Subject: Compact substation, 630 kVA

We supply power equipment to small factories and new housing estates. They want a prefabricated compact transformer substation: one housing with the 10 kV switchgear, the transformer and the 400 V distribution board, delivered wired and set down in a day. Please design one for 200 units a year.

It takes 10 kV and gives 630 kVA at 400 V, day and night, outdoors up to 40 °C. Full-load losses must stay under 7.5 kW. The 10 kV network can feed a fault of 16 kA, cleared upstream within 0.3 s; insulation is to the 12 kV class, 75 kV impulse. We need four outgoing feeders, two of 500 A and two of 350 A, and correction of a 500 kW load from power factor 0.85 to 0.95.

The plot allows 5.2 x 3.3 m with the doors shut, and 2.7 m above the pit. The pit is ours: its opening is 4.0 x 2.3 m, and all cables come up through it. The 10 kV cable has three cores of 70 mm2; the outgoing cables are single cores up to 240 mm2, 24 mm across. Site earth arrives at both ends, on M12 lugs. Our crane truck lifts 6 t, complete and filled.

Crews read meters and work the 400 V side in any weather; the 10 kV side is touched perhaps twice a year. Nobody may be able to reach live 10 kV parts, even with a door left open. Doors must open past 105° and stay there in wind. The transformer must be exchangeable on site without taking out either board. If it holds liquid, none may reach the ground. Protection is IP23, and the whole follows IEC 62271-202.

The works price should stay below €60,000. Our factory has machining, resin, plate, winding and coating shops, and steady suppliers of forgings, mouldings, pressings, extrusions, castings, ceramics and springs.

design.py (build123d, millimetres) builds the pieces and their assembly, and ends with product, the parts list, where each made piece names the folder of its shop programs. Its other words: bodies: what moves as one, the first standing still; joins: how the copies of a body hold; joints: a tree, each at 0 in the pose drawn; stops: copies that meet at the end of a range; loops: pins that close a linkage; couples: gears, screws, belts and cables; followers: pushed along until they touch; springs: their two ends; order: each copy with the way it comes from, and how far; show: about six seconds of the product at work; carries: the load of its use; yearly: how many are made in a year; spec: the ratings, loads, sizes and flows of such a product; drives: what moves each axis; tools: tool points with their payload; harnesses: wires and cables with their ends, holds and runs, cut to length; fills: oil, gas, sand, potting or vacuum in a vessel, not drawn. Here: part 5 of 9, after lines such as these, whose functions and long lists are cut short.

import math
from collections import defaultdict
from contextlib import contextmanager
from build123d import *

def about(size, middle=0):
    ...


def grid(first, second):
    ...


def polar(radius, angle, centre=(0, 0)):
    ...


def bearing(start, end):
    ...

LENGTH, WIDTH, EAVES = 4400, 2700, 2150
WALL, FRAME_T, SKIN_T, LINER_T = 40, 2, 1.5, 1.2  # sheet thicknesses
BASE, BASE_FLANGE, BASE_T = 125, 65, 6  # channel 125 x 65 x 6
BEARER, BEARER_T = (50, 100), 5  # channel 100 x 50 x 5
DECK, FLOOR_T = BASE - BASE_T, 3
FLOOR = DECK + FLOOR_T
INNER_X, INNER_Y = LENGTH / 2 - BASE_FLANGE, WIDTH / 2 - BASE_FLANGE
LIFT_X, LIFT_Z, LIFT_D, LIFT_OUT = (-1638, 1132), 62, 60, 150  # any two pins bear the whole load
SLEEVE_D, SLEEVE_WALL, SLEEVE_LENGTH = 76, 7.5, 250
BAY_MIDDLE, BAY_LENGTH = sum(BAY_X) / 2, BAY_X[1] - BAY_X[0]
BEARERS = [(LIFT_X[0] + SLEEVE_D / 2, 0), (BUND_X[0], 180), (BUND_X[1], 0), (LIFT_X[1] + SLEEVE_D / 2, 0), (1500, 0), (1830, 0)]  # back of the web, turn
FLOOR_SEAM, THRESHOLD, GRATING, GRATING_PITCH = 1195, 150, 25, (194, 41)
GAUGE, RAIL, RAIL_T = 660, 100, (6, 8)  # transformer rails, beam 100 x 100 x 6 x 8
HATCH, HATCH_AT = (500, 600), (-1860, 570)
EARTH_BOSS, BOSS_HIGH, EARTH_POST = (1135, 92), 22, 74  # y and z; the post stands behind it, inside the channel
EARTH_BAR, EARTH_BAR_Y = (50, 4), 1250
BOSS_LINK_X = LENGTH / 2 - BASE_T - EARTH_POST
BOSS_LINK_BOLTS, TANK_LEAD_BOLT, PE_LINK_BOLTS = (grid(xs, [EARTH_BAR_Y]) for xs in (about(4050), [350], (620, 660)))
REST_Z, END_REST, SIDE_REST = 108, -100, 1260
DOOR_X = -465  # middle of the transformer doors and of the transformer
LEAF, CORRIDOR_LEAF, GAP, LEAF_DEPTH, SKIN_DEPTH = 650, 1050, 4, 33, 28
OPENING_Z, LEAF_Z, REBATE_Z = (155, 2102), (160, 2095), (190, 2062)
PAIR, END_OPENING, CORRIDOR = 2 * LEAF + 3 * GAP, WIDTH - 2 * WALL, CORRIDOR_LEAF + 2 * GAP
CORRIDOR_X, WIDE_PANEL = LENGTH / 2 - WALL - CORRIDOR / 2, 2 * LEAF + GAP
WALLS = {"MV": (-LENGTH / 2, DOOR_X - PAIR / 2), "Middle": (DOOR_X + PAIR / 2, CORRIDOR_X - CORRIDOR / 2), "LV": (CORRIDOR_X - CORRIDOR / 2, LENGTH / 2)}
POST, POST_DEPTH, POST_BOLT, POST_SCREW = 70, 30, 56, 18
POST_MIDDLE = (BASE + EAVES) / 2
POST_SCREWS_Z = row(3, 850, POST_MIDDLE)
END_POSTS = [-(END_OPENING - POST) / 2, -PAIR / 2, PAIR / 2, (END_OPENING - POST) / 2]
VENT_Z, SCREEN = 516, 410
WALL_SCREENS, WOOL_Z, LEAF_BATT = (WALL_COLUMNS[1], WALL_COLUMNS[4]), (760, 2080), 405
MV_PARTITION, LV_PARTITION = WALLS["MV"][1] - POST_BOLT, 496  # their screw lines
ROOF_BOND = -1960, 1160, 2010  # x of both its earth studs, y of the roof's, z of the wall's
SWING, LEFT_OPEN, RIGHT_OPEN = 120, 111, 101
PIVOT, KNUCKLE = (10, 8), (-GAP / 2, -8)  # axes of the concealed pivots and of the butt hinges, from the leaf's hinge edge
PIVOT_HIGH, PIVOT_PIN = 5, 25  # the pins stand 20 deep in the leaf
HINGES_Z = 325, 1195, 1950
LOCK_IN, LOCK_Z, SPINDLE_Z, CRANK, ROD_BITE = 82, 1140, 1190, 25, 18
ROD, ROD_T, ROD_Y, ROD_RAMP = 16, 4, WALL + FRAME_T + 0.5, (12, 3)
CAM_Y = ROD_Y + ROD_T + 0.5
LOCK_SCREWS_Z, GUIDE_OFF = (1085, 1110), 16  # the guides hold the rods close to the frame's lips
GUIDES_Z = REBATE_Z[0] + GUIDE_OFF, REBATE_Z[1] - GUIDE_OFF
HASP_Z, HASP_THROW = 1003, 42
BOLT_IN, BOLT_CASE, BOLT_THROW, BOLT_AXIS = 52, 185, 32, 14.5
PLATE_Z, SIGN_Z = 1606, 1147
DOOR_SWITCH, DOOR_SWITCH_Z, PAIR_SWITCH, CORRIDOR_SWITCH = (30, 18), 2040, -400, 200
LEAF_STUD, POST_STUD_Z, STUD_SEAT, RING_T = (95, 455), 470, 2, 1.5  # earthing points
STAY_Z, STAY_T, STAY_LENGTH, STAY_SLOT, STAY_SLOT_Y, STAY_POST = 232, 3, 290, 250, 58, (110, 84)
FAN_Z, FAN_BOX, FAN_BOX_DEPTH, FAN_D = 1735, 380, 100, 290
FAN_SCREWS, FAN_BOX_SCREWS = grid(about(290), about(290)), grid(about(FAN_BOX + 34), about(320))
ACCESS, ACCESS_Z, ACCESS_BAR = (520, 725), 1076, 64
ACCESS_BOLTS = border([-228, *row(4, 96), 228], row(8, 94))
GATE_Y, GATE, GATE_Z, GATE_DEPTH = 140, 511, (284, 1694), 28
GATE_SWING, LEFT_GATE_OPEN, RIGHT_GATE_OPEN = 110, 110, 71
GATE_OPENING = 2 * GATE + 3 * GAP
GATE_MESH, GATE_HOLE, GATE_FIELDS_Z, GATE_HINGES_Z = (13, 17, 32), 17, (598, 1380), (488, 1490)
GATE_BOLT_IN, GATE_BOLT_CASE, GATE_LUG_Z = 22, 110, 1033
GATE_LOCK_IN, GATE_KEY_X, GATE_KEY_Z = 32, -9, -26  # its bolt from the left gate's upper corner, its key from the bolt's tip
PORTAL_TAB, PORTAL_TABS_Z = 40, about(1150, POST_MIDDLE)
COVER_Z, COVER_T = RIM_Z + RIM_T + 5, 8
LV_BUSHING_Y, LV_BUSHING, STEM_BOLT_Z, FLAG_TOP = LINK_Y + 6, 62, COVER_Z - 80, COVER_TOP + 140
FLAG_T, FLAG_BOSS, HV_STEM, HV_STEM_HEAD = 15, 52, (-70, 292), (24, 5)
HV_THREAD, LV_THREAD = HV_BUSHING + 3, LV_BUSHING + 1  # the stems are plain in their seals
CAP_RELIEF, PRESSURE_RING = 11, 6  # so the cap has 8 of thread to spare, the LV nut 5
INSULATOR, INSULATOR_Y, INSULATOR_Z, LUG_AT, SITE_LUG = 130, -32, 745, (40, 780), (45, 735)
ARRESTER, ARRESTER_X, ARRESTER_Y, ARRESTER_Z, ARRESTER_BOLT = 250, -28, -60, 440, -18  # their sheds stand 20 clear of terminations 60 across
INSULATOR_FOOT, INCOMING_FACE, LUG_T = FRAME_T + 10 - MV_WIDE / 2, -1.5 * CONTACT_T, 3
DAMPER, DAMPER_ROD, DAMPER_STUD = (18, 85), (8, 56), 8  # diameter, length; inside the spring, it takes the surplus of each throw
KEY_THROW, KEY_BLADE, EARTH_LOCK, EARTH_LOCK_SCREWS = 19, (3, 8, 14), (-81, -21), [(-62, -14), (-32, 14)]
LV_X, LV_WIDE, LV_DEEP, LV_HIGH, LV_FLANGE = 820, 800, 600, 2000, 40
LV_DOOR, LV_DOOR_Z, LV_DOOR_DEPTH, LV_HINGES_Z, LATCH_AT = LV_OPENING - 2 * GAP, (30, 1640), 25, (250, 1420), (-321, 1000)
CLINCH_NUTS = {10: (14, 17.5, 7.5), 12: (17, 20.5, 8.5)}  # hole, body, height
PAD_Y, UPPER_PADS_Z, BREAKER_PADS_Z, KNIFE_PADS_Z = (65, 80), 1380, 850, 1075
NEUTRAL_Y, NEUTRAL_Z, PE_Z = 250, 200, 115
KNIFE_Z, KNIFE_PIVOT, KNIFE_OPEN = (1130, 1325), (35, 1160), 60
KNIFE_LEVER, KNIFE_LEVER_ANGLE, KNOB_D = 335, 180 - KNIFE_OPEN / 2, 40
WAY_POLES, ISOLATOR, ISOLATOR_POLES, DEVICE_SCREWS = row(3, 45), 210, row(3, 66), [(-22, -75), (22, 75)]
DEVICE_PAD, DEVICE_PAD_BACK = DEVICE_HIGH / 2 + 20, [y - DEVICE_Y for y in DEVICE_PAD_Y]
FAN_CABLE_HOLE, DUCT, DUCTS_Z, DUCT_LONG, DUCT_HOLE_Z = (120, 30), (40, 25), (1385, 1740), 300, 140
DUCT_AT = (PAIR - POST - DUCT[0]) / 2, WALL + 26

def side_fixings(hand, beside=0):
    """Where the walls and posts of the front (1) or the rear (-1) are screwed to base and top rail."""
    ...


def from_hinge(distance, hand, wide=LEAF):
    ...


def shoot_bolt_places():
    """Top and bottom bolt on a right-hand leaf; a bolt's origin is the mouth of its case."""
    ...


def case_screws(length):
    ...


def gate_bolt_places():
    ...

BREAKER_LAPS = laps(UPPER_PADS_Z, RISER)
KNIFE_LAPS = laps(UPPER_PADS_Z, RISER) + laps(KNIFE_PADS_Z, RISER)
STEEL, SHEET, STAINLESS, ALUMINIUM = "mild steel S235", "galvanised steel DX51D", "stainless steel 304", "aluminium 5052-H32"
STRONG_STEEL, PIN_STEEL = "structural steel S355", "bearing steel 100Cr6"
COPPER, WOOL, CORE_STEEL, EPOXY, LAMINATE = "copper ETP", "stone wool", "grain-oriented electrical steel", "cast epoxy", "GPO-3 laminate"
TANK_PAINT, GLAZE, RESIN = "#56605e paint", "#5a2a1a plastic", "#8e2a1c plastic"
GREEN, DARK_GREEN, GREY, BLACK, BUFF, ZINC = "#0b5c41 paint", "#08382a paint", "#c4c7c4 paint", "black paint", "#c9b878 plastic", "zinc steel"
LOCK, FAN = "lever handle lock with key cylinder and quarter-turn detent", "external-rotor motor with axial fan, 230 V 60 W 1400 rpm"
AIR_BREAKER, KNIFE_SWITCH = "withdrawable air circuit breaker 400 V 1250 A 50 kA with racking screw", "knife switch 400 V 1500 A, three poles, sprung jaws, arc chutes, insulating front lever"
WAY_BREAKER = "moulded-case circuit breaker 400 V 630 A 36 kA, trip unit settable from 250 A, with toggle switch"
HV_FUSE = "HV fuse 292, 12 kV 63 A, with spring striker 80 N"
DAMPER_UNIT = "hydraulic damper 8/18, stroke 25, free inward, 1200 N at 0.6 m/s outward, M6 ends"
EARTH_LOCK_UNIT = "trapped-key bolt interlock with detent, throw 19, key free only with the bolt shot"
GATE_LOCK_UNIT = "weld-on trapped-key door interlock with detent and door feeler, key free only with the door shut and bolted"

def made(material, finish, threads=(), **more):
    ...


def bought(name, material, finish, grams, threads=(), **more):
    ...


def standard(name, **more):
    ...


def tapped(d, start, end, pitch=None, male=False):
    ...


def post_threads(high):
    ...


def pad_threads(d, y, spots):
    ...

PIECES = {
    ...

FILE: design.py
    "Door switch": bought("inductive door switch 230 V, two wires, closes as the leaf opens, with panel clips", "PBT-GF30 V0", "black plastic", 30),
    "Earth stud": bought("weld-on earth stud M6 with serrated flange nut", STAINLESS, STAINLESS, 8),
    "Meeting strip": made(SHEET, GREEN),
    "Hinge fixed half": bought("weld-on butt hinge 80 x 16", STEEL, DARK_GREEN, 100),
    "Hinge moving half": bought("weld-on butt hinge 80 x 16", STEEL, DARK_GREEN, 60),
    "Pivot fixed blade": bought("weld-on pivot hinge 90 x 16", STEEL, GREEN, 30),
    "Pivot moving blade": bought("weld-on pivot hinge 90 x 16", STEEL, GREEN, 25),
    "Lock housing": bought(LOCK, "zinc", BLACK, 450, [tapped(5, (0, LEAF_DEPTH - LINER_T, z - SPINDLE_Z), (0, 15, z - SPINDLE_Z)) for z in LOCK_SCREWS_Z]),
    "Lock handle": bought(LOCK, "zinc", "#23272e paint", 300, [tapped(6, (0, CAM_Y + ROD_T, 0), (0, CAM_Y - 14, 0))]),
    "Latch cam": made(STEEL, ZINC),
    "Upper lock rod": made(STEEL, ZINC),
    "Lower lock rod": made(STEEL, ZINC),
    "Rod guide": made(SHEET, GREEN),
    "Shoot bolt case": bought("barrel bolt 185 with friction spring", STAINLESS, STAINLESS, 170),
    "Shoot bolt": bought("barrel bolt 185 with friction spring", STAINLESS, STAINLESS, 130),
    "Hasp plate": bought("weld-on padlock bolt 12 with friction spring", STEEL, DARK_GREEN, 280),
    "Hasp bolt": bought("weld-on padlock bolt 12 with friction spring", STEEL, DARK_GREEN, 170),
    "Hasp keeper": bought("weld-on keeper for a padlock bolt 12", STEEL, DARK_GREEN, 90),
    "Room plate": made(ALUMINIUM, "#8fb4cc paint"),
    "Warning sign": made(ALUMINIUM, "#c8642a paint"),
    "Stay track": made(STEEL, GREEN),
    "Stay arm": made(STEEL, DARK_GREEN),
    "Left stay bracket": made(STEEL, GREEN),
    "Right stay bracket": made(STEEL, GREEN),
    "Corridor stay bracket": made(STEEL, GREEN),
    "Access frame": made(STEEL, GREEN),
    "Access backing": made(STEEL, GREEN),
    "Access cover": made(SHEET, GREEN),
    "Fan box": made(SHEET, "#b4c4c0 paint"),
    "Fan case": bought(FAN, "aluminium A380", "grey paint", 2400),
    "Fan rotor": bought(FAN, STEEL, BLACK, 800),
    "Cable duct": bought("self-adhesive PVC trunking 40 x 25", "PVC", "white plastic", 80),
    "Lead grommet": bought("strain relief grommet 12 for cable 6", "rubber EPDM", "grey rubber", 1),
    # Gates
    "Left portal post": made(SHEET, GREEN),
    "Right portal post": made(SHEET, GREEN),
    "Portal lintel": made(SHEET, GREEN),
    "Kick plate": made(SHEET, GREEN),
    "Left gate": made(SHEET, GREEN),
    "Right gate": made(SHEET, GREEN),
    "Gate bolt case": bought("weld-on barrel bolt 110 with friction spring", STAINLESS, STAINLESS, 120),
    "Gate bolt": bought("weld-on barrel bolt 110 with friction spring", STAINLESS, STAINLESS, 80),
    "Gate lug": made(STEEL, GREEN),
    "Gate lap": made(STEEL, DARK_GREEN),
    "Magnet bracket": made(STEEL, GREEN),
    "Gate magnet": bought("magnetic lock 12 V 4 W, 1800 N", STEEL, ZINC, 1000, [tapped(5, (x, 25, 0), (x, 12, 0)) for x in about(120)]),
    "Armature plate": made(STEEL, GREEN),
    "Gate lock": bought(GATE_LOCK_UNIT, STAINLESS, STAINLESS, 420),
    "Gate lock bolt": bought(GATE_LOCK_UNIT, STAINLESS, STAINLESS, 50),
    "Interlock key": bought(GATE_LOCK_UNIT, "nickel silver", "chrome", 15),
    "Spares carton": bought("carton of spares 200 x 200 x 285", "card", "#8a7a42 paint", 2500, prop=True),
    # Transformer
    "Skid": made(STEEL, TANK_PAINT),
    "Tank floor": made(STEEL, TANK_PAINT),
    "Tank skirt": made(STEEL, TANK_PAINT),
    "Drain skirt": made(STEEL, TANK_PAINT),
    "Long fin wall": made("steel DC01", TANK_PAINT),
    "Short fin wall": made("steel DC01", TANK_PAINT),
    "Tank rim": made(STEEL, TANK_PAINT),
    "Tank gasket": made("rubber NBR", "black rubber"),
    "Tank cover": made(STEEL, TANK_PAINT),
    "Tank lug": made(STEEL, TANK_PAINT),
    "Core hanger": made(STEEL, TANK_PAINT),
    "Filler pipe": made(STEEL, TANK_PAINT),
    "Relief valve": bought("pressure relief valve 35 kPa with oil level gauge, M48 x 2", "aluminium A380", "red paint", 800, [tapped(48, (0, 0, 0), (0, 0, -18), 2, True)]),
    "Thermometer": bought("dial thermometer 0 to 120 C with pocket, M27 x 2", STAINLESS, STAINLESS, 500, [tapped(27, (0, 0, 0), (0, 0, -14), 2, True)]),
    "Tank boss": made(STEEL, TANK_PAINT),
    "Drain valve": bought("oil drain and sampling plug valve, M27 x 2", "brass CW617N", "brass", 450, [tapped(27, (0, 0, 0), (0, 0, -16), 2, True)]),
    "Bonded seal M27": bought("bonded sealing washer M27, 27.3 x 35 x 2, with NBR lip", STEEL, ZINC, 4),
    "Bonded seal M48": bought("bonded sealing washer M48, 48.7 x 59 x 3, with NBR lip", STEEL, ZINC, 14),
    "Outer limb": made(CORE_STEEL, "blackened steel"),
    "Middle limb": made(CORE_STEEL, "blackened steel"),
    "Core yoke": made(CORE_STEEL, "blackened steel"),
    "Yoke clamp": made(STEEL, GREY),
    "Clamp pad": made("pressboard", BUFF),
    "Core earth strap": made(COPPER, "tin"),
    "Core bearer": made(STRONG_STEEL, TANK_PAINT),
    "Bearer post": made(STEEL, TANK_PAINT),
    "Pressure beam": made("densified wood", "beech"),
    "Lead beam": made("densified wood", "beech"),
    "Cover insert": made(STAINLESS, TANK_PAINT),
    "Gasket stop": made(STEEL, TANK_PAINT),
    "Foot pin": made(STEEL, TANK_PAINT),
    "Lead insulation": made("pressboard", BUFF),
    "Tap cleat": made("densified wood", "beech"),
    "Tie rod": standard("ROD M12x590"),
    "End ring": made("laminated pressboard", BUFF),
    "LV winding": made("copper winding", "copper"),
    "Barrier tube": made("insulation winding", BUFF),
    "Core tube": made("pressboard", BUFF),
    "Duct stick 3": made("laminated pressboard", BUFF),
    "Duct stick 6": made("laminated pressboard", BUFF),
    "HV winding": made("copper winding", "copper"),
    "Phase lead": made(COPPER, "copper"),
    "Star lead": made(COPPER, "copper"),
    "Outer stem link": made(COPPER, "copper"),
    "Middle stem link": made(COPPER, "copper"),
    "Star bar": made(COPPER, "copper"),
    "Neutral stem link": made(COPPER, "copper"),
    "LV bushing": made("porcelain", GLAZE),
    "LV bushing foot": made("porcelain", GLAZE),
    "LV bushing gasket": made("rubber NBR", "black rubber"),
    "LV stem": made(COPPER, "copper", [tapped(30, (0, 0, COVER_T + LV_THREAD), (0, 0, FLAG_TOP - COVER_Z - FLAG_BOSS), 2, True)]),
    "Pressure ring": made("brass C360", "brass"),
    "LV stem seal": made("rubber NBR", "black rubber"),
    "LV flag": made("brass CC754S", "brass"),
    "HV bushing": made("porcelain", GLAZE),
    "HV bushing gasket": made("rubber NBR", "black rubber"),
    "Bushing clamp": made(STAINLESS, STAINLESS),
    "Bushing stud": standard("ROD M10x50"),
    "HV stem": made("brass C260", "brass", [tapped(12, (0, 0, HV_THREAD), (0, 0, HV_STEM[1]), male=True)]),
    "HV stem seal": made("rubber NBR", "black rubber"),
    "HV cap": made("brass C360", "brass", [tapped(12, (0, 0, CAP_RELIEF), (0, 0, 24))]),
    "Selector gasket": made("rubber NBR", "black rubber"),
    "Tap selector": bought("off-circuit tap selector 12 kV 63 A, five positions with detent", "bakelite", "#7a4a20 plastic", 1600),
    "Tap knob": bought("off-circuit tap selector 12 kV 63 A, five positions with detent", "PA6-GF30", "red plastic", 150),
    # MV cubicles
    "MV lower side": made(SHEET, ZINC),
    "MV upper side": made(SHEET, ZINC),
    "Busbar end cover": made(SHEET, ZINC),
    "MV gland plate": made(SHEET, ZINC),
    "MV bottom plate": made(SHEET, ZINC),
    "Incoming back": made(SHEET, ZINC),
    "Feeder back": made(SHEET, ZINC),
    "MV upper back": made(SHEET, ZINC),
    "MV top plate": made(SHEET, ZINC),
    "Arc duct plate": made(SHEET, ZINC),
    "Arc duct": made(SHEET, ZINC),
    "Switch deck": made(SHEET, ZINC),
    "Upper switch shell": made(EPOXY, RESIN),
    "Lower switch shell": made(EPOXY, RESIN),
    "Busbar contact": made(COPPER, "silver"),
    "Cable contact": made(COPPER, "silver"),
    "Earth contact": made(COPPER, "silver"),
    "Switch earth strip": made(COPPER, "silver"),
    "Switch rotor": made(EPOXY, RESIN),
    "Rotor seal": standard("ORING 30x3"),
    "Rotor gland": made("phosphor bronze", "bronze"),
    "Rotor bush": made("phosphor bronze", "bronze"),
    "Bursting disc": bought("bursting disc 2.5 bar DN40 in its holder, for casting in", "brass CW617N", "brass", 130),
    "Relief flap": made(SHEET, ZINC),
    "Earth fishplate": made(COPPER, "copper"),
    "Switch earth strap": made(COPPER, "copper"),
    "MV earth bar": made(COPPER, "copper"),
    "MV earth tie": made(COPPER, "copper"),
    "Arrester bracket": made(STEEL, GREY),
    "Cable termination": bought("push-on indoor cable termination 12 kV 35 mm2 with stress cone, screen tail and shear-bolt lug M12", COPPER, "#8a8d90 plastic", 190),
    "Filling valve": bought("self-closing SF6 filling valve DN6 with cap, for casting in", "brass CW617N", "brass", 60),
    "Switch blade": made("copper CuCr1Zr", "silver"),
    "Rotor shaft": made("steel C45", ZINC),
    "Operating shaft": made(STRONG_STEEL, ZINC),
    "Shaft bush": bought("sintered bronze bush 18 x 22 x 6", "phosphor bronze", "bronze", 5),
    "Rotor wheel": made("steel C45", "blackened steel"),
    "Wheel spacer": made("acetal (POM)", "white plastic"),
    "Toggle crank": made(STRONG_STEEL, ZINC),
    "Drive rack": made("alloy steel 42CrMo4", "blackened steel"),
    "Rack catch": made("steel C45", "blackened steel"),
    "Spring eye": made("steel C45", "blackened steel"),
    "Damper case": bought(DAMPER_UNIT, STEEL, BLACK, 80, [tapped(6, (0, 0, 0), (0, 0, -DAMPER_STUD), male=True)]),
    "Damper rod": bought(DAMPER_UNIT, "steel C45", "chrome", 25, [tapped(6, (0, 0, 0), (0, 0, -DAMPER_STUD), male=True)]),
    "Socket guard": made(STEEL, GREY),
    "Earth lock": bought(EARTH_LOCK_UNIT, "brass CW617N", "brass", 480),
    "Earth lock bolt": bought(EARTH_LOCK_UNIT, STAINLESS, STAINLESS, 25),
    "Interlock bolt": made("steel C45", ZINC),
    "Interlock guide": made(STEEL, ZINC),
    "Return spring": made("spring steel", "blackened steel"),
    "Snap spring": made("spring steel", "blackened steel"),
    "Drive pillar": made(STEEL, ZINC),
    "Hood pillar": made(STEEL, ZINC),
    "Drive wall": made(STEEL, ZINC),
    "Drive plate": made(STEEL, ZINC),
    "Position indicator": made("acetal (POM)", "white plastic"),
    "Drive hood": made(SHEET, GREY),
    "Voltage indicator": bought("capacitive voltage indicator 12 kV, 96 x 48, with panel clips", "PC V0", "black plastic", 150),
    "Cable cover": made(SHEET, GREY),
    "Cover window": made("PC", "clear"),
    "Cover stud": made(STEEL, GREY),
    "Insulator rail": made(STEEL, GREY),
    "Post insulator": bought("post insulator 12 kV with capacitive voltage sensor", EPOXY, RESIN, 750, post_threads(INSULATOR)),
    "Surge arrester": bought("zinc oxide surge arrester 17 kV 5 kA", "PBT-GF30", "#7c3a30 plastic", 1400, post_threads(ARRESTER)),
    "Cable terminal": made(COPPER, "tin"),
    "Incoming terminal": made(COPPER, "tin"),
    "Arrester link": made(COPPER, "tin"),
    "MV busbar": made(COPPER, RESIN),
    "Fuse clip": bought("sprung clip for HV fuse caps 45, 200 A", "phosphor bronze", "silver", 70),
    "HV fuse": bought(HV_FUSE, "porcelain", "white plastic", 2300),
    "Fuse striker": bought(HV_FUSE, "brass C360", "red paint", 35),
    "Gas gauge": bought("SF6 density gauge 48 x 48, 0 to 1 bar, with panel clips", "PC V0", "black plastic", 110),
    "Lever socket": made(STEEL, ZINC),
    "Lever bar": made(STEEL, ZINC),
    "Cleat bracket": made(STEEL, GREY),
    "Cable cleat": made(LAMINATE, RESIN),
    "Entry grommet": bought("blind cable grommet M32, pierced on site", "rubber EPDM", "black rubber", 14),
    "Cable grommet": bought("cable grommet M40", "rubber EPDM", "black rubber", 20),
    # Fuse trip and earthing switch
    "Feeder shaft": made(STRONG_STEEL, ZINC),
    "Feeder drive wall": made(STEEL, ZINC),
    "Feeder drive plate": made(STEEL, ZINC),
    "Feeder drive hood": made(SHEET, GREY),
    "Spring pillar": made(STEEL, ZINC),
    "Latch wheel": made("steel C45", "blackened steel"),
    "Latch hub": made("alloy steel 42CrMo4", "blackened steel"),
    "Hub spacer": made("acetal (POM)", "white plastic"),
    "Trip pawl": made(STRONG_STEEL, "blackened steel"),
    "Pawl cheek": made(STRONG_STEEL, "blackened steel"),
    "Latch roller": bought("needle cam follower 12 x 7, full complement, stud M6, 2.2 kN", PIN_STEEL, "steel", 8, [tapped(6, (0, 0, 0), (0, 0, -8), male=True)]),
    "Pawl spring": made("spring steel", "blackened steel"),
    "Opening spring": made("spring steel", "blackened steel"),
    "Trip shaft": made(EPOXY, RESIN),
    "Trip lever": made(STEEL, ZINC),
    "Trip rod": made("acetal (POM)", "white plastic"),
    "Trip button": made("acetal (POM)", "red plastic"),
    "Upper crank": made(STEEL, ZINC),
    "Lower crank": made(STEEL, "tin"),
    "Earthing link": made("G10 laminate", BUFF),
    "Earthing shaft": made(STEEL, "tin"),
    "Earthing bracket": made(STEEL, GREY),
    "Earthing blade": made(COPPER, "tin"),
    "Earthing jaw": made("phosphor bronze", "silver"),
    # LV board
    "LV left side": made(SHEET, GREY),
    "LV right side": made(SHEET, GREY),
    "LV left end": made(SHEET, GREY),
    "LV right end": made(SHEET, GREY),
    "LV top": made(SHEET, GREY),
    "Lifting bracket": made(STEEL, ZINC),
    "LV tie": made(SHEET, GREY),
    "Breaker bearer": made(SHEET, GREY),
    "Device plate": made(SHEET, GREY),
    "Capacitor shelf": made(SHEET, GREY),
    "Outgoing panel": made(SHEET, GREY),
    "Main panel": made(SHEET, GREY),
    "Capacitor panel": made(SHEET, GREY),
    "Ammeter": bought("moving-iron ammeter 96, 1200/5 A, with panel clips", "PC V0", "black plastic", 250),
    "Voltmeter": bought("moving-iron voltmeter 96, 500 V, with panel clips", "PC V0", "black plastic", 250),
    "Power factor controller": bought("power factor controller 96, six steps, 400 V 5 W, with panel clips", "PC V0", "black plastic", 400),
    "LV door": made(SHEET, GREY),
    "Breaker door": made(SHEET, GREY),
    "Latch housing": bought("quarter-turn latch with wing knob and detent", "zinc", BLACK, 45, [tapped(22, (0, 0, 0), (0, 20, 0), 1.5, True)]),
    "Latch knob": bought("quarter-turn latch with wing knob and detent", "zinc", BLACK, 60, [tapped(6, (0, LV_DOOR_DEPTH + 4.3, 0), (0, 12, 0))]),
    "Latch nut": bought("lock nut M22 x 1.5", STEEL, ZINC, 10, [tapped(22, (0, 0, 0), (0, 5, 0), 1.5)]),
    "Latch tongue": made(STEEL, ZINC),
    "LV gland plate": made(ALUMINIUM, "aluminium"),
    "Busbar support": made(LAMINATE, RESIN),
    "Neutral support": made(LAMINATE, RESIN),
    "Bar bushing plate": made(LAMINATE, RESIN),
    "Main busbar": made(COPPER, "copper"),
    "Spreader bar": made(COPPER, "tin"),
    "Outer riser": made(COPPER, "tin"),
    "Middle riser": made(COPPER, "tin"),
    "Tail L1": made(COPPER, "tin"),
    "Tail L2": made(COPPER, "tin"),
    "Tail L3": made(COPPER, "tin"),
    "Neutral bar": made(COPPER, "copper"),
    "PE bar": made(COPPER, "copper"),
    "PE link": made(COPPER, "tin"),
    "Frame link": made(COPPER, "tin"),
    "Step bar L1": made(COPPER, "tin"),
    "Step bar L2": made(COPPER, "tin"),
    "Step bar L3": made(COPPER, "tin"),
    "Feed bar": made(COPPER, "copper"),
    "Neutral feed bar": made(COPPER, "copper"),
    "Cable bearer": made(STEEL, DARK_GREEN),
    "Bar bolt M10": bought("hexagon bolt M10 x 25, 8.8, with captive conical washer", "bolt steel 23MnB4", ZINC, 31, [tapped(10, (0, 0, 0), (0, 0, -22.5), male=True)]),
    "Bar bolt M12": bought("hexagon bolt M12 x 30, 8.8, with captive conical washer", "bolt steel 23MnB4", ZINC, 50, [tapped(12, (0, 0, 0), (0, 0, -27.5), male=True)]),
    "Long bar bolt M12": bought("hexagon bolt M12 x 35, 8.8, with captive conical washer", "bolt steel 23MnB4", ZINC, 54, [tapped(12, (0, 0, 0), (0, 0, -32.5), male=True)]),
    "Current transformer": bought("current transformer 1200/5 A for bar 80", "PC V0", "black plastic", 700, [tapped(6, (0, 34, 11), (0, 34, 4))]),
    "Breaker cradle": bought(AIR_BREAKER, "BMC", "dark grey plastic", 32000, pad_threads(12, PAD_Y, BREAKER_LAPS)),
    "Main breaker": bought(AIR_BREAKER, "BMC", "grey plastic", 42000),
    "Knife switch base": bought(KNIFE_SWITCH, "BMC", RESIN, 11000, pad_threads(12, PAD_Y, KNIFE_LAPS)),
    "Knife switch blades": bought(KNIFE_SWITCH, "BMC", "copper", 4800, [tapped(8, *[(0, *polar(KNIFE_LEVER + out, KNIFE_LEVER_ANGLE, KNIFE_PIVOT)) for out in (0, 12)], male=True)]),
    "Knife switch knob": bought("ball knob DIN 319 40 M8", "bakelite", "black plastic", 45, [tapped(8, (0, 0, 0), (0, 0, 15))]),
    "Shield rail": made(SHEET, GREY),
    "Outgoing shield": made(SHEET, GREY),
    "Shield bracket": made(SHEET, GREY),
    "Main shield": made(SHEET, GREY),
    "Comb shield": made(SHEET, GREY),
    "Busbar clamp": made(LAMINATE, RESIN),
    "Expansion link": bought("laminated copper expansion connector 80 x 6, 1000 A", COPPER, "copper", 1450),
    "Auxiliary fuse": bought("bar-mounting fuse holder with fuse 14x51, 500 V 20 A gG 120 kA", "BMC", "black plastic", 130),
    "Surge fuse": bought("bar-mounting fuse holder with fuse 22x58 and indicator, 400 V 125 A gG 120 kA", "BMC", "black plastic", 220),
    "Way breaker": bought(WAY_BREAKER, "BMC", "grey plastic", 6200, pad_threads(10, DEVICE_PAD_BACK, grid(WAY_POLES, [-DEVICE_PAD]))),
    "Breaker toggle": bought(WAY_BREAKER, "PA6-GF30 V0", "black plastic", 30),
    "Fused isolator": bought("fused isolator 400 V 400 A with three NH2 fuses", "BMC", "grey plastic", 5200),
    "DIN rail": bought("slotted DIN rail 35 x 7.5, 650 long", STEEL, ZINC, 210),
    "Step breaker": bought("miniature circuit breaker 400 V 63 A, three poles, rail clip", "PA6 V0", "white plastic", 380),
    "Step contactor": bought("capacitor contactor 400 V 30 kvar, coil 230 V 6 W, rail clip", "PA6 V0", "grey plastic", 1100),
    "Surge protector": bought("surge protector 400 V 40 kA, for back-up fuses of 125 A, rail clip", "PA6 V0", "white plastic", 450),
    "Auxiliary breaker": bought("miniature circuit breaker 400 V 6 A 25 kA, three poles, rail clip", "PA6 V0", "white plastic", 240),
    "Gate supply": bought("power supply 230 V to 12 V 24 W, rail clip", "PC V0", "grey plastic", 130),
    "Terminal block": bought("terminal block, 21 ways of 2.5 mm2, with one cross-connector each for its L, N and PE ways, rail clip", "PA6 V0", "grey plastic", 200),
    "Capacitor": bought("three-phase capacitor 400 V 30 kvar", ALUMINIUM, "aluminium", 3200, [tapped(12, (0, 0, 0), (0, 0, -16), male=True)]),
    "Heater": bought("anti-condensation heater 230 V 100 W with thermostat and thermal fuse", "aluminium 6063-T6", "aluminium", 450),
    "Fan thermostat": bought("thermostat 230 V 10 A, closes above 40 C, with N and PE terminals", "PC V0", "grey plastic", 90),
    "Lamp": bought("LED cabinet lamp 230 V 5 W, class II, with magnet foot and door switch terminals", "PC V0", "white plastic", 200),
    # Fasteners
    "Black bolt M8x16": standard("ISO4017 M8x16", finish="blackened steel"),
    "Bolt M6x16": standard("ISO4017 M6x16"),
    "Bolt M8x16": standard("ISO4017 M8x16"),
    "Bolt M8x50": standard("ISO4017 M8x50"),
    "Bolt M8x120": standard("ISO4017 M8x120"),
    "Bolt M10x40": standard("ISO4017 M10x40"),
    "Earth bolt": bought("hexagon bolt M12 x 20, A2, with captive conical washer", STAINLESS, STAINLESS, 42, [tapped(12, (0, 0, 0), (0, 0, -17.5), male=True)]),
    "Eye bolt M12": bought("lifting eye bolt DIN 580 M12, 340 kg", STEEL, ZINC, 180, [tapped(12, (0, 0, 0), (0, 0, -20.5), male=True)]),
    "Bolt M16x35": standard("ISO4017 M16x35"),
    "Bolt M16x240": standard("ISO4017 M16x240"),
    "Brass nut M12": standard("ISO4032 M12", finish="brass"),
    "Brass nut M30": standard("ISO4035 M30x2", finish="brass"),
    "Cap screw M8x16": standard("ISO4762 M8x16"),
    "Clinch nut M6": standard("CLINCH M6"),
    "Clinch nut M10": bought("self-clinching nut M10", STEEL, ZINC, 10, [tapped(10, (0, 0, CLINCH_NUTS[10][2]), (0, 0, -2))]),
    "Clinch nut M12": bought("self-clinching nut M12", STEEL, ZINC, 16, [tapped(12, (0, 0, CLINCH_NUTS[12][2]), (0, 0, -2))]),
    "Dowel 10x70": standard("ISO2338 10x70"),
    "Cross pin 4x28": bought("grooved pin ISO 8740 4 x 28", STEEL, ZINC, 3),
    "Cross pin 5x30": bought("grooved pin ISO 8740 5 x 30", STEEL, ZINC, 5),
    "Rack pin": bought("hardened dowel pin ISO 8734 10 x 18", PIN_STEEL, "steel", 11),
    "Crank pin": bought("hardened dowel pin ISO 8734 12 x 40", PIN_STEEL, "steel", 35),
    "Neck pin 4x16": bought("grooved pin with neck DIN 1469 4 x 16", STEEL, ZINC, 2),
    "Neck pin 8x26": bought("grooved pin with neck DIN 1469 8 x 26", STEEL, ZINC, 10),
    "Neck pin 8x36": bought("grooved pin with neck DIN 1469 8 x 36", STEEL, ZINC, 12),
    "Shoulder screw": bought("shoulder screw ISO 7379 8 x 10, M6", "alloy steel 42CrMo4", "blackened steel", 11, [tapped(6, (0, 0, 0), (0, 0, -11), male=True)]),
    "Flange bolt M6x12": bought("hexagon flange bolt DIN 6921 M6 x 12", "bolt steel 23MnB4", ZINC, 7, [tapped(6, (0, 0, 0), (0, 0, -12), male=True)]),
    "Long sheet screw": standard("TAPPING 4.8x25"),
    "Nut M10": standard("ISO4032 M10"),
    "Nut M6": standard("ISO4032 M6"),
    "Nut M8": standard("ISO4032 M8"),
    "Washer M8": standard("ISO7089 M8"),
    "Nut M12": standard("ISO4032 M12"),
    "Nut M16": standard("ISO4032 M16"),
    "Rivet 5x8.5": standard("RIVET 5x8.5"),
    "Rivet 8x6.5": standard("RIVET 8x6.5"),
    "Screw M5x12": standard("ISO7045 M5x12"),
    "Sheet screw": standard("TAPPING 4.8x13"),
    "Wave washer M8": standard("DIN137 M8"),
}


# ======== Assembly: each copy is placed, joined and given its step in the order in which the shop builds ========
PLACES, BODIES, BONDS, LUG_BOLTS, FITTED = defaultdict(list), defaultdict(list, frame=[]), {}, {}, {}
ORDER, JOINS, JOINTS, STOPS, LOOPS, COUPLES, FOLLOWERS, SPRINGS, DRIVES, HARNESSES = ([] for _ in range(10))
HERE = Location()
BENCH = [(HERE, "frame", ORDER)]  # the frame of reference, the body and the list of steps in hand
UP, DOWN, LEFT, RIGHT, FRONT, BACK = (0, 0, 1), (0, 0, -1), (-1, 0, 0), (1, 0, 0), (0, -1, 0), (0, 1, 0)
FACING = {UP: HERE, DOWN: Rot(180, 0, 0), LEFT: Rot(0, -90, 0), RIGHT: Rot(0, 90, 0), FRONT: Rot(90, 0, 0), BACK: Rot(-90, 0, 0)}
HALF_TURN = Rot(0, 0, 180)


def point(*xyz):
    return [round(v, 4) for v in (BENCH[-1][0] * Pos(*xyz)).position]


def heading(way):
    return [round(v, 6) for v in (BENCH[-1][0] * Pos(*way)).position - BENCH[-1][0].position]


def way_in(way, travel, then):
    return {"path": [heading(move) for move in ([v * travel for v in way], *then)]} if then else {"from": heading(way), "travel": travel}


@contextmanager
def within(at=HERE, body=None, group=None, way=UP, travel=2400, then=(), **more):
    """Works in a local frame, on a body; a group is built aside and then comes in as one."""
    frame, old_body, steps = BENCH[-1]
    BENCH.append((frame * at, body or old_body, [] if group else steps))
    yield
    own = BENCH.pop()[2]
    if group:
        steps += [{"group": group, "steps": own}, {"put": ["@" + group], **way_in(way, travel, then), **more}]


def join(kind, these, those):
    """Joins in pairs where the counts are alike, else each to each."""
    JOINS.extend([a, b, kind] for a, b in (zip(these, those) if len(these) == len(those) else grid(these, those)))


def put(piece, places=HERE, way=UP, travel=60, body=None, too=False, then=(), step=None, **joins):
    """Copies of a piece, as one step (too: in the step before; then: further moves on the way out). Returns their names."""
    frame, old_body, steps = BENCH[-1]
    names = []
    for place in places if isinstance(places, list) else [places]:
        PLACES[piece].append(frame * place)
        names.append(f"{piece}-{len(PLACES[piece])}")
    BODIES[body or old_body] += names
    if too:
        steps[-1]["put"] += names
    else:
        steps.append({"put": list(names), **(step or way_in(way, travel, then))})
    for kind, others in joins.items():
        join(kind, names, others)
    return names


def fasten(piece, way, level, spots, travel=45, lugs=(), **more):
    """Screws, nuts or rivets whose heads look one way and bear at one level. lugs: {place in spots: name} of those with a cable lug under the head."""
    k = [abs(v) for v in way].index(1)
    names = put(piece, [Pos(*spot[:k], level, *spot[k:]) * FACING[way] * Pos(0, 0, LUG_T * (n in lugs)) for n, spot in enumerate(spots)], way, travel, **more)
    LUG_BOLTS.update({lugs[n]: names[n] for n in lugs})
    return names


def bolt_through(d, way, faces, spots, travel=45, lugs=(), then=()):
    """A bar joint: bolts with conical washers on the first face, which looks one way, and nuts on the second."""
    bolts = fasten(f"Bar bolt M{d}", way, faces[0], spots, travel, lugs, then=then)
    fasten(f"Nut M{d}", tuple(-v for v in way), faces[1], spots, 22, then=then)
    return bolts


def joint(name, kind, at, axis, span=None, on=None, **more):
    """A joint, and the body of the same name that it moves."""
    JOINTS.append({"name": name, "type": kind, "on": on or BENCH[-1][1], "moves": name, "at": point(*at), "axis": heading(axis),
                   **({"range": list(span)} if span else {}), **more})


def stop(name, values, these, those):
    STOPS.extend({"joint": name, "at": value, "between": [these[0], those[0]]} for value in values)


def copies(name, piece):
    return [place * piece for place in PLACES[name]]


SIDES = {"front": Pos(0, -WIDTH / 2, 0), "rear": Pos(0, WIDTH / 2, 0) * HALF_TURN}
ENDS = {"MV": Pos(-LENGTH / 2, 0, 0) * Rot(0, 0, -90), "LV": Pos(LENGTH / 2, 0, 0) * Rot(0, 0, 90)}
PARTITIONS = {"Cable partition": Pos(MV_PARTITION, 0, 0) * Rot(0, 0, 90), "Busbar partition": Pos(LV_PARTITION, 0, 0) * Rot(0, 0, -90)}
UPSIDE_DOWN = Rot(0, 180, 0)
FROM_THE_ROLL = {"in_place": "wound"}  # a foam band, laid round the leaf once all its welding is done
ACCESS_LEAF = "front right leaf"  # the one leaf with a bolted access cover


def build_base():
    front = put("Front channel", SIDES["front"])
    bearers = put("Cross channel", [Pos(x, 0, DECK - BEARER[1]) * Rot(0, 0, turn) for x, turn in BEARERS], BACK, 100, weld=front)
    rear = put("Rear channel", SIDES["rear"], BACK, 100, weld=bearers)
    ends = [put("End channel", ENDS[name], way, 100, weld=front + rear) for name, way in (("MV", LEFT), ("LV", RIGHT))]
    sleeves = {}
    for side, hand, channel in (("front", 1, front), ("rear", -1, rear)):
        with within(SIDES[side]):
            sleeves[side] = put("Lifting sleeve", [Pos(hand * x, 0, LIFT_Z) for x in LIFT_X], FRONT, 300, weld=channel)
            join("weld", sleeves[side], [bearers[0], bearers[3]])
    put("Bund", Pos(BAY_MIDDLE, 0, 0), UP, 150, weld=bearers[1:3])
    for y in about(GAUGE):
        put("Transformer rail", Pos(BAY_MIDDLE, y, DECK), weld=bearers[1:3])
    put("MV floor", Pos(0, 0, DECK), weld=front + rear + ends[0] + bearers[:2])
    put("LV floor", Pos(0, 0, DECK), weld=front + rear + bearers[2:4])
    put("Corridor floor", Pos(0, 0, DECK), weld=front + rear + ends[1] + bearers[3:])
    put("Threshold plate", [Pos(BAY_MIDDLE, y, DECK) for y in about(2 * INNER_Y - THRESHOLD)], weld=front + rear)
    for name, hand, channel in zip(ENDS, (-1, 1), ends):
        with within(ENDS[name] * Pos(hand * EARTH_BOSS[0], 0, EARTH_BOSS[1])):
            fasten("Earth boss", FRONT, 0, [(0, 0)], weld=channel)
            fasten("Earth post", BACK, BASE_T, [(0, 0)], 70, then=[(0, 0, -200)], weld=channel)
            fasten("Earth bolt", FRONT, -BOSS_HIGH, [(0, 0)])
    for side, hand in (("front", 1), ("rear", -1)):
        for room, x, sleeve in zip(ENDS, LIFT_X, sleeves[side]):
            name = f"{side} {room} lifting pin"
            with within(SIDES[side] * Pos(hand * x, 0, LIFT_Z)):
                pin = put("Lifting pin", FACING[FRONT], FRONT, 450, name)
                cross = put("Dowel 10x70", Pos(0, SLEEVE_LENGTH + LIFT_OUT + 5, -35), DOWN, 110, name, press=pin)
                joint(name, "slide", (0, 0, 0), FRONT, (0, LIFT_OUT), holds_by="hand")
                stop(name, [0], pin, [sleeve])
                stop(name, [LIFT_OUT], cross, [sleeve])
    put("Earth bar", Pos(0, EARTH_BAR_Y, FLOOR))
    bolt_through(12, UP, (FLOOR + EARTH_BAR[1], DECK), TANK_LEAD_BOLT, lugs={0: "earth bar"}, then=[(0, -200, 0), (0, 0, 200)])
    for name, way in zip(ENDS, (RIGHT, LEFT)):
        put(name + " boss link", Pos(-way[0] * BOSS_LINK_X, EARTH_BOSS[0], 0), UP, 80)
        fasten("Earth bolt", way, way[0] * (EARTH_BAR[1] - BOSS_LINK_X), [EARTH_BOSS])
    put("PE link", Pos(LV_X - NEUTRAL_Y, EARTH_BAR_Y, FLOOR + EARTH_BAR[1]))
    bolt_through(12, UP, (FLOOR + 2 * EARTH_BAR[1], DECK), BOSS_LINK_BOLTS + PE_LINK_BOLTS)
    put("Hatch cover", Pos(*HATCH_AT, FLOOR))
    fasten("Flange bolt M6x12", UP, FLOOR + FLOOR_T, grid([HATCH_AT[0]], about(HATCH[1] + 24, HATCH_AT[1])))
    return bearers[1:3]


def lay_gratings(bearers):
    outer = [put("Outer grating", Pos(BAY_MIDDLE, y, DECK), UP, 2200, rests=bearers) for y in about(2 * INNER_Y - 2 * THRESHOLD - 750)]
    put("Inner grating", Pos(BAY_MIDDLE, 0, DECK), UP, 2200, rests=bearers)
    put("Spares carton", Pos(50, -1000, DECK + GRATING) * Rot(0, 0, -42), UP, 2200, rests=outer[0])


def swung(axis, hand, angle):
    """Turns a leaf outward about its upright axis."""
    return Pos(*axis) * Rot(0, 0, -hand * angle) * Pos(-axis[0], -axis[1])


def build_leaf(kind, hand, wide=LEAF, insulated=True, fixed=False):
    """Skin and liner are stitch welded round the stiffener and the insulation."""
    skin = put(kind)
    if wide != WIDE_PANEL:
        put("Vent screen", [Pos(x, SKIN_T, VENT_Z) for x in ([0] if wide == LEAF else WALL_SCREENS)], BACK, weld=skin)
    if not fixed:
        put("Leaf stiffener", Pos(from_hinge(36, hand, wide), 0, 0), BACK, weld=skin)
    if insulated:
        for x in about(LEAF_BATT) if wide == CORRIDOR_LEAF else [0]:
            put("Wide panel wool" if wide == WIDE_PANEL else "Leaf wool", Pos(x, 0, 0), BACK, glue=skin)
    if BENCH[-1][1] == ACCESS_LEAF:
        with within(group="access liner", way=BACK, travel=60):
            liner = put("Access leaf liner", weld=skin)
            put("Access backing", Pos(0, LEAF_DEPTH - LINER_T - 4, ACCESS_Z), FRONT, weld=liner)
    else:
        liner = put(kind + " liner", Pos(0, WALL - LEAF_DEPTH if fixed else 0, 0), BACK, weld=skin)
    return skin, liner


def stay_rivet(pivot, angle):
    """How far from the hinge edge the stay's rivet stands in its slot."""
    x, y, _ = (swung(pivot, -1, angle) * Pos(*STAY_POST)).position
    return x + math.sqrt(STAY_LENGTH ** 2 - (y - STAY_SLOT_Y) ** 2)


def hang_leaf(name, kind, hand, middle, angle, sill, jamb, carriers, after, wide=LEAF, insulated=True):
    """A leaf on butt hinges (carriers: the end panel) or on pivots (sill and header), with its stay and earth studs. Returns its place, skin and liner."""
    pivot = KNUCKLE if len(carriers) == 1 else PIVOT
    axis = from_hinge(pivot[0], hand, wide), pivot[1]
    pose = swung(axis, hand, angle)
    with within(Pos(middle, 0, 0)):
        post_at = from_hinge(STAY_POST[0], hand, wide), STAY_POST[1]
        bracket = "Corridor" if wide == CORRIDOR_LEAF else "Left" if hand > 0 else "Right"
        put(bracket + " stay bracket", Pos(post_at[0], 0, STAY_Z), (hand, 0, 0), 20, then=[(0, 100, 0)], weld=sill + [jamb])
        stud_at = (POST / 2 - GAP, POST_BOLT) if wide == LEAF else (FRAME_T - GAP, WALL + POST / 2)
        studs = fasten("Earth stud", (hand, 0, 0), from_hinge(stud_at[0], hand, wide), [(stud_at[1], POST_STUD_Z)], weld=[jamb])
        with within(pose, name, group=name, way=FRONT, travel=150):
            skin, liner = build_leaf(kind, hand, wide, insulated)
            for z, edge, up, carrier in zip(OPENING_Z, LEAF_Z, (1, -1), carriers if pivot == PIVOT else ()):
                turn = Rot(0, 0, 90 - 90 * hand) * FACING[0, 0, up]
                put("Pivot moving blade", Pos(*axis, edge - up * PIVOT_HIGH) * turn, (0, 0, -up), weld=skin)
                put("Pivot fixed blade", pose.inverse() * Pos(*axis, z) * turn, body="frame", too=True, weld=[carrier])
            if kind == "Fan leaf":
                put("Fan cowl", HERE, FRONT, weld=skin)
            start = from_hinge(stay_rivet(pivot, SWING), hand, wide)
            track = put("Stay track", Pos(start - STAY_SLOT * (hand < 0), 0, STAY_Z), BACK, weld=liner)
            if kind in ("Plain leaf", "Fan leaf"):
                put("Meeting strip", Pos(-wide / 2, 0, 0), LEFT, weld=skin)
                put("Hasp keeper", Pos(-(wide + GAP) / 2, 0, HASP_Z), FRONT, weld=skin)
            else:
                put("Rod guide", [Pos(hand * (wide / 2 - LOCK_IN), LEAF_DEPTH, z) for z in GUIDES_Z], BACK, weld=liner)
            BONDS[name] = studs + fasten("Earth stud", BACK, LEAF_DEPTH, [(from_hinge(LEAF_STUD[0], hand, wide), LEAF_STUD[1])], weld=liner)
        for z in HINGES_Z if pivot == KNUCKLE else ():
            butt_hinge(Pos(*axis, z), hand, pose, name, carriers, skin)
        joint(name, "hinge", (*axis, POST_MIDDLE), (0, 0, -hand), (-angle, SWING - angle), after=after, holds_by="hand")
        slider = tuple((pose * Pos(from_hinge(stay_rivet(pivot, angle), hand, wide), STAY_SLOT_Y)).position)[:2]
        slant = bearing(post_at, slider)
        with within(body=name + " stay"):
            washers = fasten("Wave washer M8", UP, STAY_Z, [slider], 20)
            put("Stay arm", Pos(*post_at, STAY_Z + 0.5) * Rot(0, 0, slant), UP, 20)
            rivets = fasten("Rivet 8x6.5", UP, STAY_Z + 0.5 + STAY_T, [slider, post_at], 20)
        JOINTS[-1]["holds_by"] = [washers[0], track[0]]
        joint(name + " stay", "hinge", (*post_at, STAY_Z), UP)
        LOOPS.append({"type": "slot", "between": [name, name + " stay"], "at": point(*slider, STAY_Z), "axis": UP, "along": heading((*polar(1, -hand * angle), 0))})
        stop(name, [SWING - angle], rivets, track)
    return Pos(middle, 0, 0) * pose, skin, liner


def butt_hinge(at, hand, pose, body, carrier, leaf):
    at = at * (HERE if hand > 0 else UPSIDE_DOWN)
    put("Hinge fixed half", at, FRONT if pose.orientation.Z == 0 else UP, 90, weld=carrier)
    put("Hinge moving half", pose * at, body=body, too=True, weld=leaf)


def fit_lock(door, hand, wide):
    """Three-point lock: a quarter turn of the handle swings the cam clear and draws both rods."""
    handle, leaf = door + " handle", BENCH[-1][1]
    with within(Pos(hand * (wide / 2 - LOCK_IN), 0, SPINDLE_Z)):
        housing = put("Lock housing", HERE, FRONT, 80)
        lever = put("Lock handle", body=handle, too=True)
        fasten("Screw M5x12", BACK, LEAF_DEPTH, [(0, z - SPINDLE_Z) for z in LOCK_SCREWS_Z])
        joint(handle, "hinge", (0, 0, 0), (0, hand, 0), (0, 90), holds_by=housing + lever)
        rods = [(f"{door} lower rod", "Lower lock rod", -1, GUIDES_Z[0]), (f"{door} upper rod", "Upper lock rod", 1, GUIDES_Z[1])]
        for name, piece, way, guide in rods:
            put(piece, Pos(0, ROD_Y, way * CRANK) * (HERE if way > 0 else UPSIDE_DOWN), (0, 0, way), 1200, name)
        put("Latch cam", Pos(0, CAM_Y, 0) * (HERE if hand > 0 else UPSIDE_DOWN), BACK, body=handle)
        fasten("Flange bolt M6x12", BACK, CAM_Y + ROD_T, [(0, 0)], body=handle)
        for name, piece, way, guide in rods:
            fasten("Rivet 5x8.5", BACK, CAM_Y + ROD_T, [(0, way * CRANK)], body=name)
            joint(name, "hinge", (0, CAM_Y, way * CRANK), BACK, on=handle)
            LOOPS.append({"type": "slot", "between": [name, leaf], "at": point(0, ROD_Y + ROD_T / 2, guide - SPINDLE_Z), "axis": heading(BACK), "along": UP})


def fit_bolts(name, piece, places, shot, weld=()):
    for end, at in zip(("top", "bottom"), places):
        with within(at):
            out = BOLT_THROW * shot
            case = put(piece + " case", HERE, DOWN, out + 1, then=[(0, 60, 0)], weld=weld)
            bar = put(piece, Pos(0, 0, out), body=f"{name} {end} bolt", too=True)
            if not weld:
                fasten("Sheet screw", BACK, 2, case_screws(BOLT_CASE), 120)
            joint(f"{name} {end} bolt", "slide", (0, BOLT_AXIS, 0), UP, (-out, BOLT_THROW - out), holds_by=case + bar)
            stop(f"{name} {end} bolt", (-out, BOLT_THROW - out), bar, case)


def fit_access_cover():
    with within(Pos(0, LEAF_DEPTH, ACCESS_Z)):
        put("Access cover", HERE, BACK)
        put("Access frame", Pos(0, LINER_T, 0), BACK)
        fasten("Black bolt M8x16", BACK, LINER_T + 5, ACCESS_BOLTS)


def fit_fan(door):
    with within(Pos(0, LEAF_DEPTH, FAN_Z)):
        case = put("Fan case", HERE, BACK)
        rotor = put("Fan rotor", body=door + " fan", too=True)
        fasten("Sheet screw", BACK, 2, FAN_SCREWS, 130)
        box = put("Fan box", HERE, BACK, 120)
        fasten("Lead grommet", UP, FAN_BOX / 2 - 3 - LINER_T, [FAN_CABLE_HOLE], snap=box)
        fasten("Sheet screw", BACK, LINER_T, FAN_BOX_SCREWS)
        joint(door + " fan", "hinge", (0, 35, 0), BACK)
        DRIVES.append({"joint": door + " fan", "by": case + rotor, "rated": 0.2, "peak": 0.35, "speed": 8400, "brake": False})

def fit_door_switch(x, header):
    put("Door switch", Pos(x, WALL, DOOR_SWITCH_Z), FRONT, 80, snap=header)


def hang_pair(door, sill, jambs, carriers, angles=(0, 0), gates=None):
    """Two leaves: the right one is held by its shoot bolts, the left one shuts over it and locks."""
    left, right, shut = door + " left leaf", door + " right leaf", not any(angles)
    unlocked = {**(gates or {}), door + " handle": 90, **({door + " hasp": -HASP_THROW} if shut else {})}
    unbolted = {**unlocked, left: 90, door + " top bolt": -BOLT_THROW, door + " bottom bolt": -BOLT_THROW} if shut else gates
    fan = door in SIDES
    right_at, _, right_liner = hang_leaf(right, "Fan leaf" if fan else "Plain leaf", -1, (LEAF + GAP) / 2, angles[1], sill, jambs[1], carriers[1], unbolted, insulated=not fan)
    left_at, skin, liner = hang_leaf(left, "Lock leaf", 1, -(LEAF + GAP) / 2, angles[0], sill, jambs[0], carriers[0], unlocked, insulated=not fan)
    with within(left_at, left):
        with within(Pos((LEAF + GAP) / 2, 0, HASP_Z)):
            back = 0 if shut else HASP_THROW
            plate = put("Hasp plate", HERE, LEFT, 45, then=[(0, -40, 0)], weld=skin)
            bar = put("Hasp bolt", Pos(-back, 0, 0), body=door + " hasp", too=True)
            joint(door + " hasp", "slide", (0, -13, 0), RIGHT, (back - HASP_THROW, back), holds_by=plate + bar)
            stop(door + " hasp", (back - HASP_THROW, back), bar, plate)
        put("Leaf seal", step=FROM_THE_ROLL, glue=liner)
        fit_lock(door, 1, LEAF)
        put("Room plate", Pos(0, 0, PLATE_Z), FRONT, glue=skin)
        put("Warning sign", Pos(0, 0, SIGN_Z), FRONT, glue=skin)
    with within(right_at, right):
        put("Right leaf seal", step=FROM_THE_ROLL, glue=right_liner)
        fit_bolts(door, "Shoot bolt", shoot_bolt_places(), shut)
        if right == ACCESS_LEAF:
            fit_access_cover()
        if fan:
            fit_fan(door)


def door_frame(kind, posts):
    """Posts, sill and header, TIG welded and ground flush."""
    uprights = [put(piece, Pos(x, 0, POST_MIDDLE) * turn, too=k > 0)[0] for k, (piece, x, turn) in enumerate(posts)]
    sill = put(kind + " sill", Pos(0, 0, BASE), FRONT, weld=uprights)
    header = put(kind + " header", Pos(0, 0, EAVES), FRONT, weld=uprights)
    return uprights, sill, header


def build_end(room):
    with within(group=room + " end"):
        with within(ENDS[room]):
            posts, sill, header = door_frame("End", list(zip(["End post"] * 4, END_POSTS, (UPSIDE_DOWN, HERE, HERE, HERE))))
            panels = []
            kind, wide = ("Plain leaf", LEAF) if room == "MV" else ("Wide end panel", WIDE_PANEL)  # the LV room is entered by its corridor, and its end is blind
            for x, behind in zip(about(2 * WIDE_PANEL + GAP - wide), (posts[:2], posts[2:])):
                with within(Pos(x, 0, 0), group=f"{room} end panel {len(panels) + 1}", way=FRONT, travel=80):
                    skin, liner = build_leaf(kind, 1, wide, fixed=True)
                join("weld", liner, behind + sill + header)
                panels.append(skin)
            if room == "MV":
                fit_door_switch(PAIR_SWITCH, header)
                hang_pair(room, sill, posts[1:3], panels)
        if room == "LV":
            with within(SIDES["front"] * Pos(CORRIDOR_X, 0, 0)):
                pillar = put("Corner pillar", Pos((CORRIDOR + WALL) / 2, WALL / 2, BASE), FRONT, weld=sill + header)
                sill = put("Corridor sill", Pos(0, 0, BASE), LEFT, weld=pillar)
                header = put("Corridor header", Pos(0, 0, EAVES), LEFT, weld=pillar)
                put("Strike post", Pos(-CORRIDOR / 2, 0, POST_MIDDLE), LEFT, weld=sill + header)
                fit_door_switch(CORRIDOR_SWITCH, header)
                at, _, liner = hang_leaf("corridor leaf", "Corridor leaf", -1, 0, 0, sill, posts[0], sill + header, {"corridor handle": 90}, CORRIDOR_LEAF)
                with within(at, "corridor leaf"):
                    put("Corridor seal", step=FROM_THE_ROLL, glue=liner)
                    fit_lock("corridor", -1, CORRIDOR_LEAF)
    with within(ENDS[room]):
        fasten("Cap screw M8x16", UP, BASE + FRAME_T, grid(END_POSTS, [POST_BOLT]), then=[(0, 200, 0)])
        if room == "MV":
            put("Door rest", Pos(END_REST, 0, REST_Z), FRONT)
            fasten("Bolt M8x16", FRONT, -4, [(END_REST, REST_Z)])


def fit_gate_lock(name, gate, shot):
    """The key is trapped in it until the gate is shut and bolted."""
    out = KEY_THROW * shot
    with within(Pos(GATE / 2 - GATE_LOCK_IN, 0, GATE_Z[1])):
        case = put("Gate lock", HERE, DOWN, out + 80, then=[(0, 60, 0)], weld=gate)
        bolt = put("Gate lock bolt", Pos(0, SKIN_T + BOLT_AXIS, out), body=name, too=True)
        joint(name, "slide", (0, SKIN_T + BOLT_AXIS, 0), UP, (-out, KEY_THROW - out), holds_by=case + bolt, after={} if shot else FRONT_GATES_SHUT)
        stop(name, (-out, KEY_THROW - out), bolt, case)
        if not shot:
            key = put("Interlock key", Pos(GATE_KEY_X, SKIN_T, GATE_KEY_Z), FRONT, 20, "interlock key")
            joint("interlock key", "slide", (GATE_KEY_X, 0, GATE_KEY_Z), FRONT, (0, KEY_BLADE[2]), holds_by=case + key, comes_out=True, after={**FRONT_GATES_SHUT, name: KEY_THROW})


def build_gates(door, angles):
    """Two mesh gates in a welded portal. They unlock only with the key from the earthed feeder; the magnet also holds them against a feed from the LV side."""
    with within(group=door + " portal", way=BACK, travel=30, then=[(200, 550, 0)]):
        with within(Pos(0, GATE_Y, 0)):
            kick = put("Kick plate")
            posts = [put(side + " portal post", Pos(x, 0, 0), FRONT, weld=kick)[0] for side, x in zip(("Left", "Right"), about(GATE_OPENING))]
            lintel = put("Portal lintel", HERE, FRONT, weld=posts)
            magnet_x, magnet_z = -130, GATE_Z[1] + GAP + FRAME_T - 28
            put("Magnet bracket", Pos(magnet_x, 0, magnet_z + 28), BACK, weld=lintel)
        for hand, side, angle, post_name in zip((-1, 1), ("right", "left"), angles[::-1], posts[::-1]):
            name, axis = f"{door} {side} gate", (from_hinge(KNUCKLE[0], hand, GATE), KNUCKLE[1])
            pose = swung(axis, hand, angle)
            with within(Pos(-hand * (GATE + GAP) / 2, GATE_Y, 0)):
                with within(pose, name, group=name, way=FRONT, travel=100):
                    gate = put(side.capitalize() + " gate")
                    put("Gate lug", Pos(hand * (GATE / 2 - 1), 0, GATE_LUG_Z) * (HERE if hand > 0 else UPSIDE_DOWN), FRONT, weld=gate)
                    if hand > 0:
                        put("Armature plate", Pos(magnet_x + (GATE + GAP) / 2, 0, magnet_z), BACK, weld=gate)
                        put("Gate lap", [Pos((GATE + GAP) / 2, 0, z) for z in about(700, GATE_LUG_Z)], FRONT, weld=gate)
                for z in GATE_HINGES_Z:
                    butt_hinge(Pos(*axis, z), hand, pose, name, [post_name], gate)
                freed = {f"{door} left gate": GATE_SWING, **{f"{door} gate {end} bolt": -BOLT_THROW for end in ("top", "bottom")}} if hand < 0 else {}
                joint(name, "hinge", (*axis, POST_MIDDLE), (0, 0, -hand), (-angle, (GATE_SWING if hand > 0 else 85) - angle), holds_by="hand",
                      after={} if angle else {**REAR_DOORS_OPEN, door + " gate lock": -KEY_THROW, **freed})
                stop(name, [-angle], gate, lintel)
                with within(pose, name):
                    if hand < 0:
                        fit_bolts(door + " gate", "Gate bolt", gate_bolt_places(), not angle, gate)
                    else:
                        fit_gate_lock(door + " gate lock", gate, not angle)
        put("Gate magnet", Pos(magnet_x, GATE_Y + WALL, magnet_z), DOWN)
        fasten("Screw M5x12", BACK, GATE_Y + WALL + 28, grid(about(120, magnet_x), [magnet_z]))
    for way, x in ((RIGHT, FRAME_T - (PAIR - POST) / 2), (LEFT, (PAIR - POST) / 2 - FRAME_T)):
        fasten("Sheet screw", way, x, grid([POST_BOLT], PORTAL_TABS_Z), 60)


REAR_DOORS_OPEN = {"rear hasp": -HASP_THROW, "rear handle": 90, "rear left leaf": SWING, "rear top bolt": -BOLT_THROW, "rear bottom bolt": -BOLT_THROW, "rear right leaf": SWING}
FRONT_GATES_SHUT = {"front right gate": -RIGHT_GATE_OPEN, "front left gate": -LEFT_GATE_OPEN}


def build_side(side, hand):
    """Wall panels and the transformer room's door set, bolted to the base and screwed to the posts."""
    is_open = side == "front"
    with within(SIDES[side]):
        for name in list(WALLS)[:2 if is_open else 3]:
            with within(Pos(hand * sum(WALLS[name]) / 2, 0, 0), group=f"{side} {name} wall", way=FRONT, travel=100):
                skin = put(name + " wall")
                put("Vent screen", [Pos(x, FRAME_T, VENT_Z) for x in WALL_SCREENS], BACK, weld=skin)
                put("Middle wall wool" if name == "Middle" else "Wall wool", HERE, BACK, glue=skin)
                liner = put(name + " wall liner", HERE, BACK, weld=skin)
                if (side, name) == ("rear", "MV"):
                    LUG_BOLTS["wall"] = fasten("Earth stud", BACK, WALL, [(sum(WALLS[name]) / 2 - ROOF_BOND[0], ROOF_BOND[2])], weld=liner)[0]
        with within(Pos(hand * DOOR_X, 0, 0), group=side + " doors"):
            posts, sill, header = door_frame("Side", [("Door post", -PAIR / 2, HERE), ("Door post", PAIR / 2, UPSIDE_DOWN)])
            fit_door_switch(PAIR_SWITCH, header)
            hang_pair(side, sill, posts, [sill + header] * 2, *([(LEFT_OPEN, RIGHT_OPEN), FRONT_GATES_SHUT] if is_open else []))
            ducts = put("Cable duct", [Pos(*DUCT_AT, z) for z in (DUCTS_Z if is_open else DUCTS_Z[1:])], LEFT, 20, glue=posts[1:])
            fasten("Lead grommet", LEFT, DUCT_AT[0] - DUCT[0] / 2 + 1.5, [(DUCT_AT[1], DUCTS_Z[1] + DUCT_HOLE_Z)], 20, snap=ducts[-1:])
        seam = hand * WALLS["LV"][0]
        if is_open:
            put("Door rest", Pos(SIDE_REST, 0, REST_Z), FRONT)
            fasten("Bolt M8x16", FRONT, -4, [(SIDE_REST, REST_Z)])
        else:
            put("Joint post", Pos(seam, 0, POST_MIDDLE), UP, 2100)
        fasten("Cap screw M8x16", UP, BASE + FRAME_T, side_fixings(hand), then=[(0, 200, 0)])
        lines = [*about(PAIR + 2 * POST_SCREW, hand * DOOR_X), *about(2 * POST_SCREW, seam)[:1 if is_open else 2]]
        fasten("Sheet screw", BACK, WALL + FRAME_T, grid(lines + list(about(LENGTH - 2 * POST_BOLT))[:1 if is_open else 2], POST_SCREWS_Z), 30)
        with within(Pos(hand * DOOR_X, 0, 0)):
            build_gates(side, (LEFT_GATE_OPEN, RIGHT_GATE_OPEN) if is_open else (0, 0))
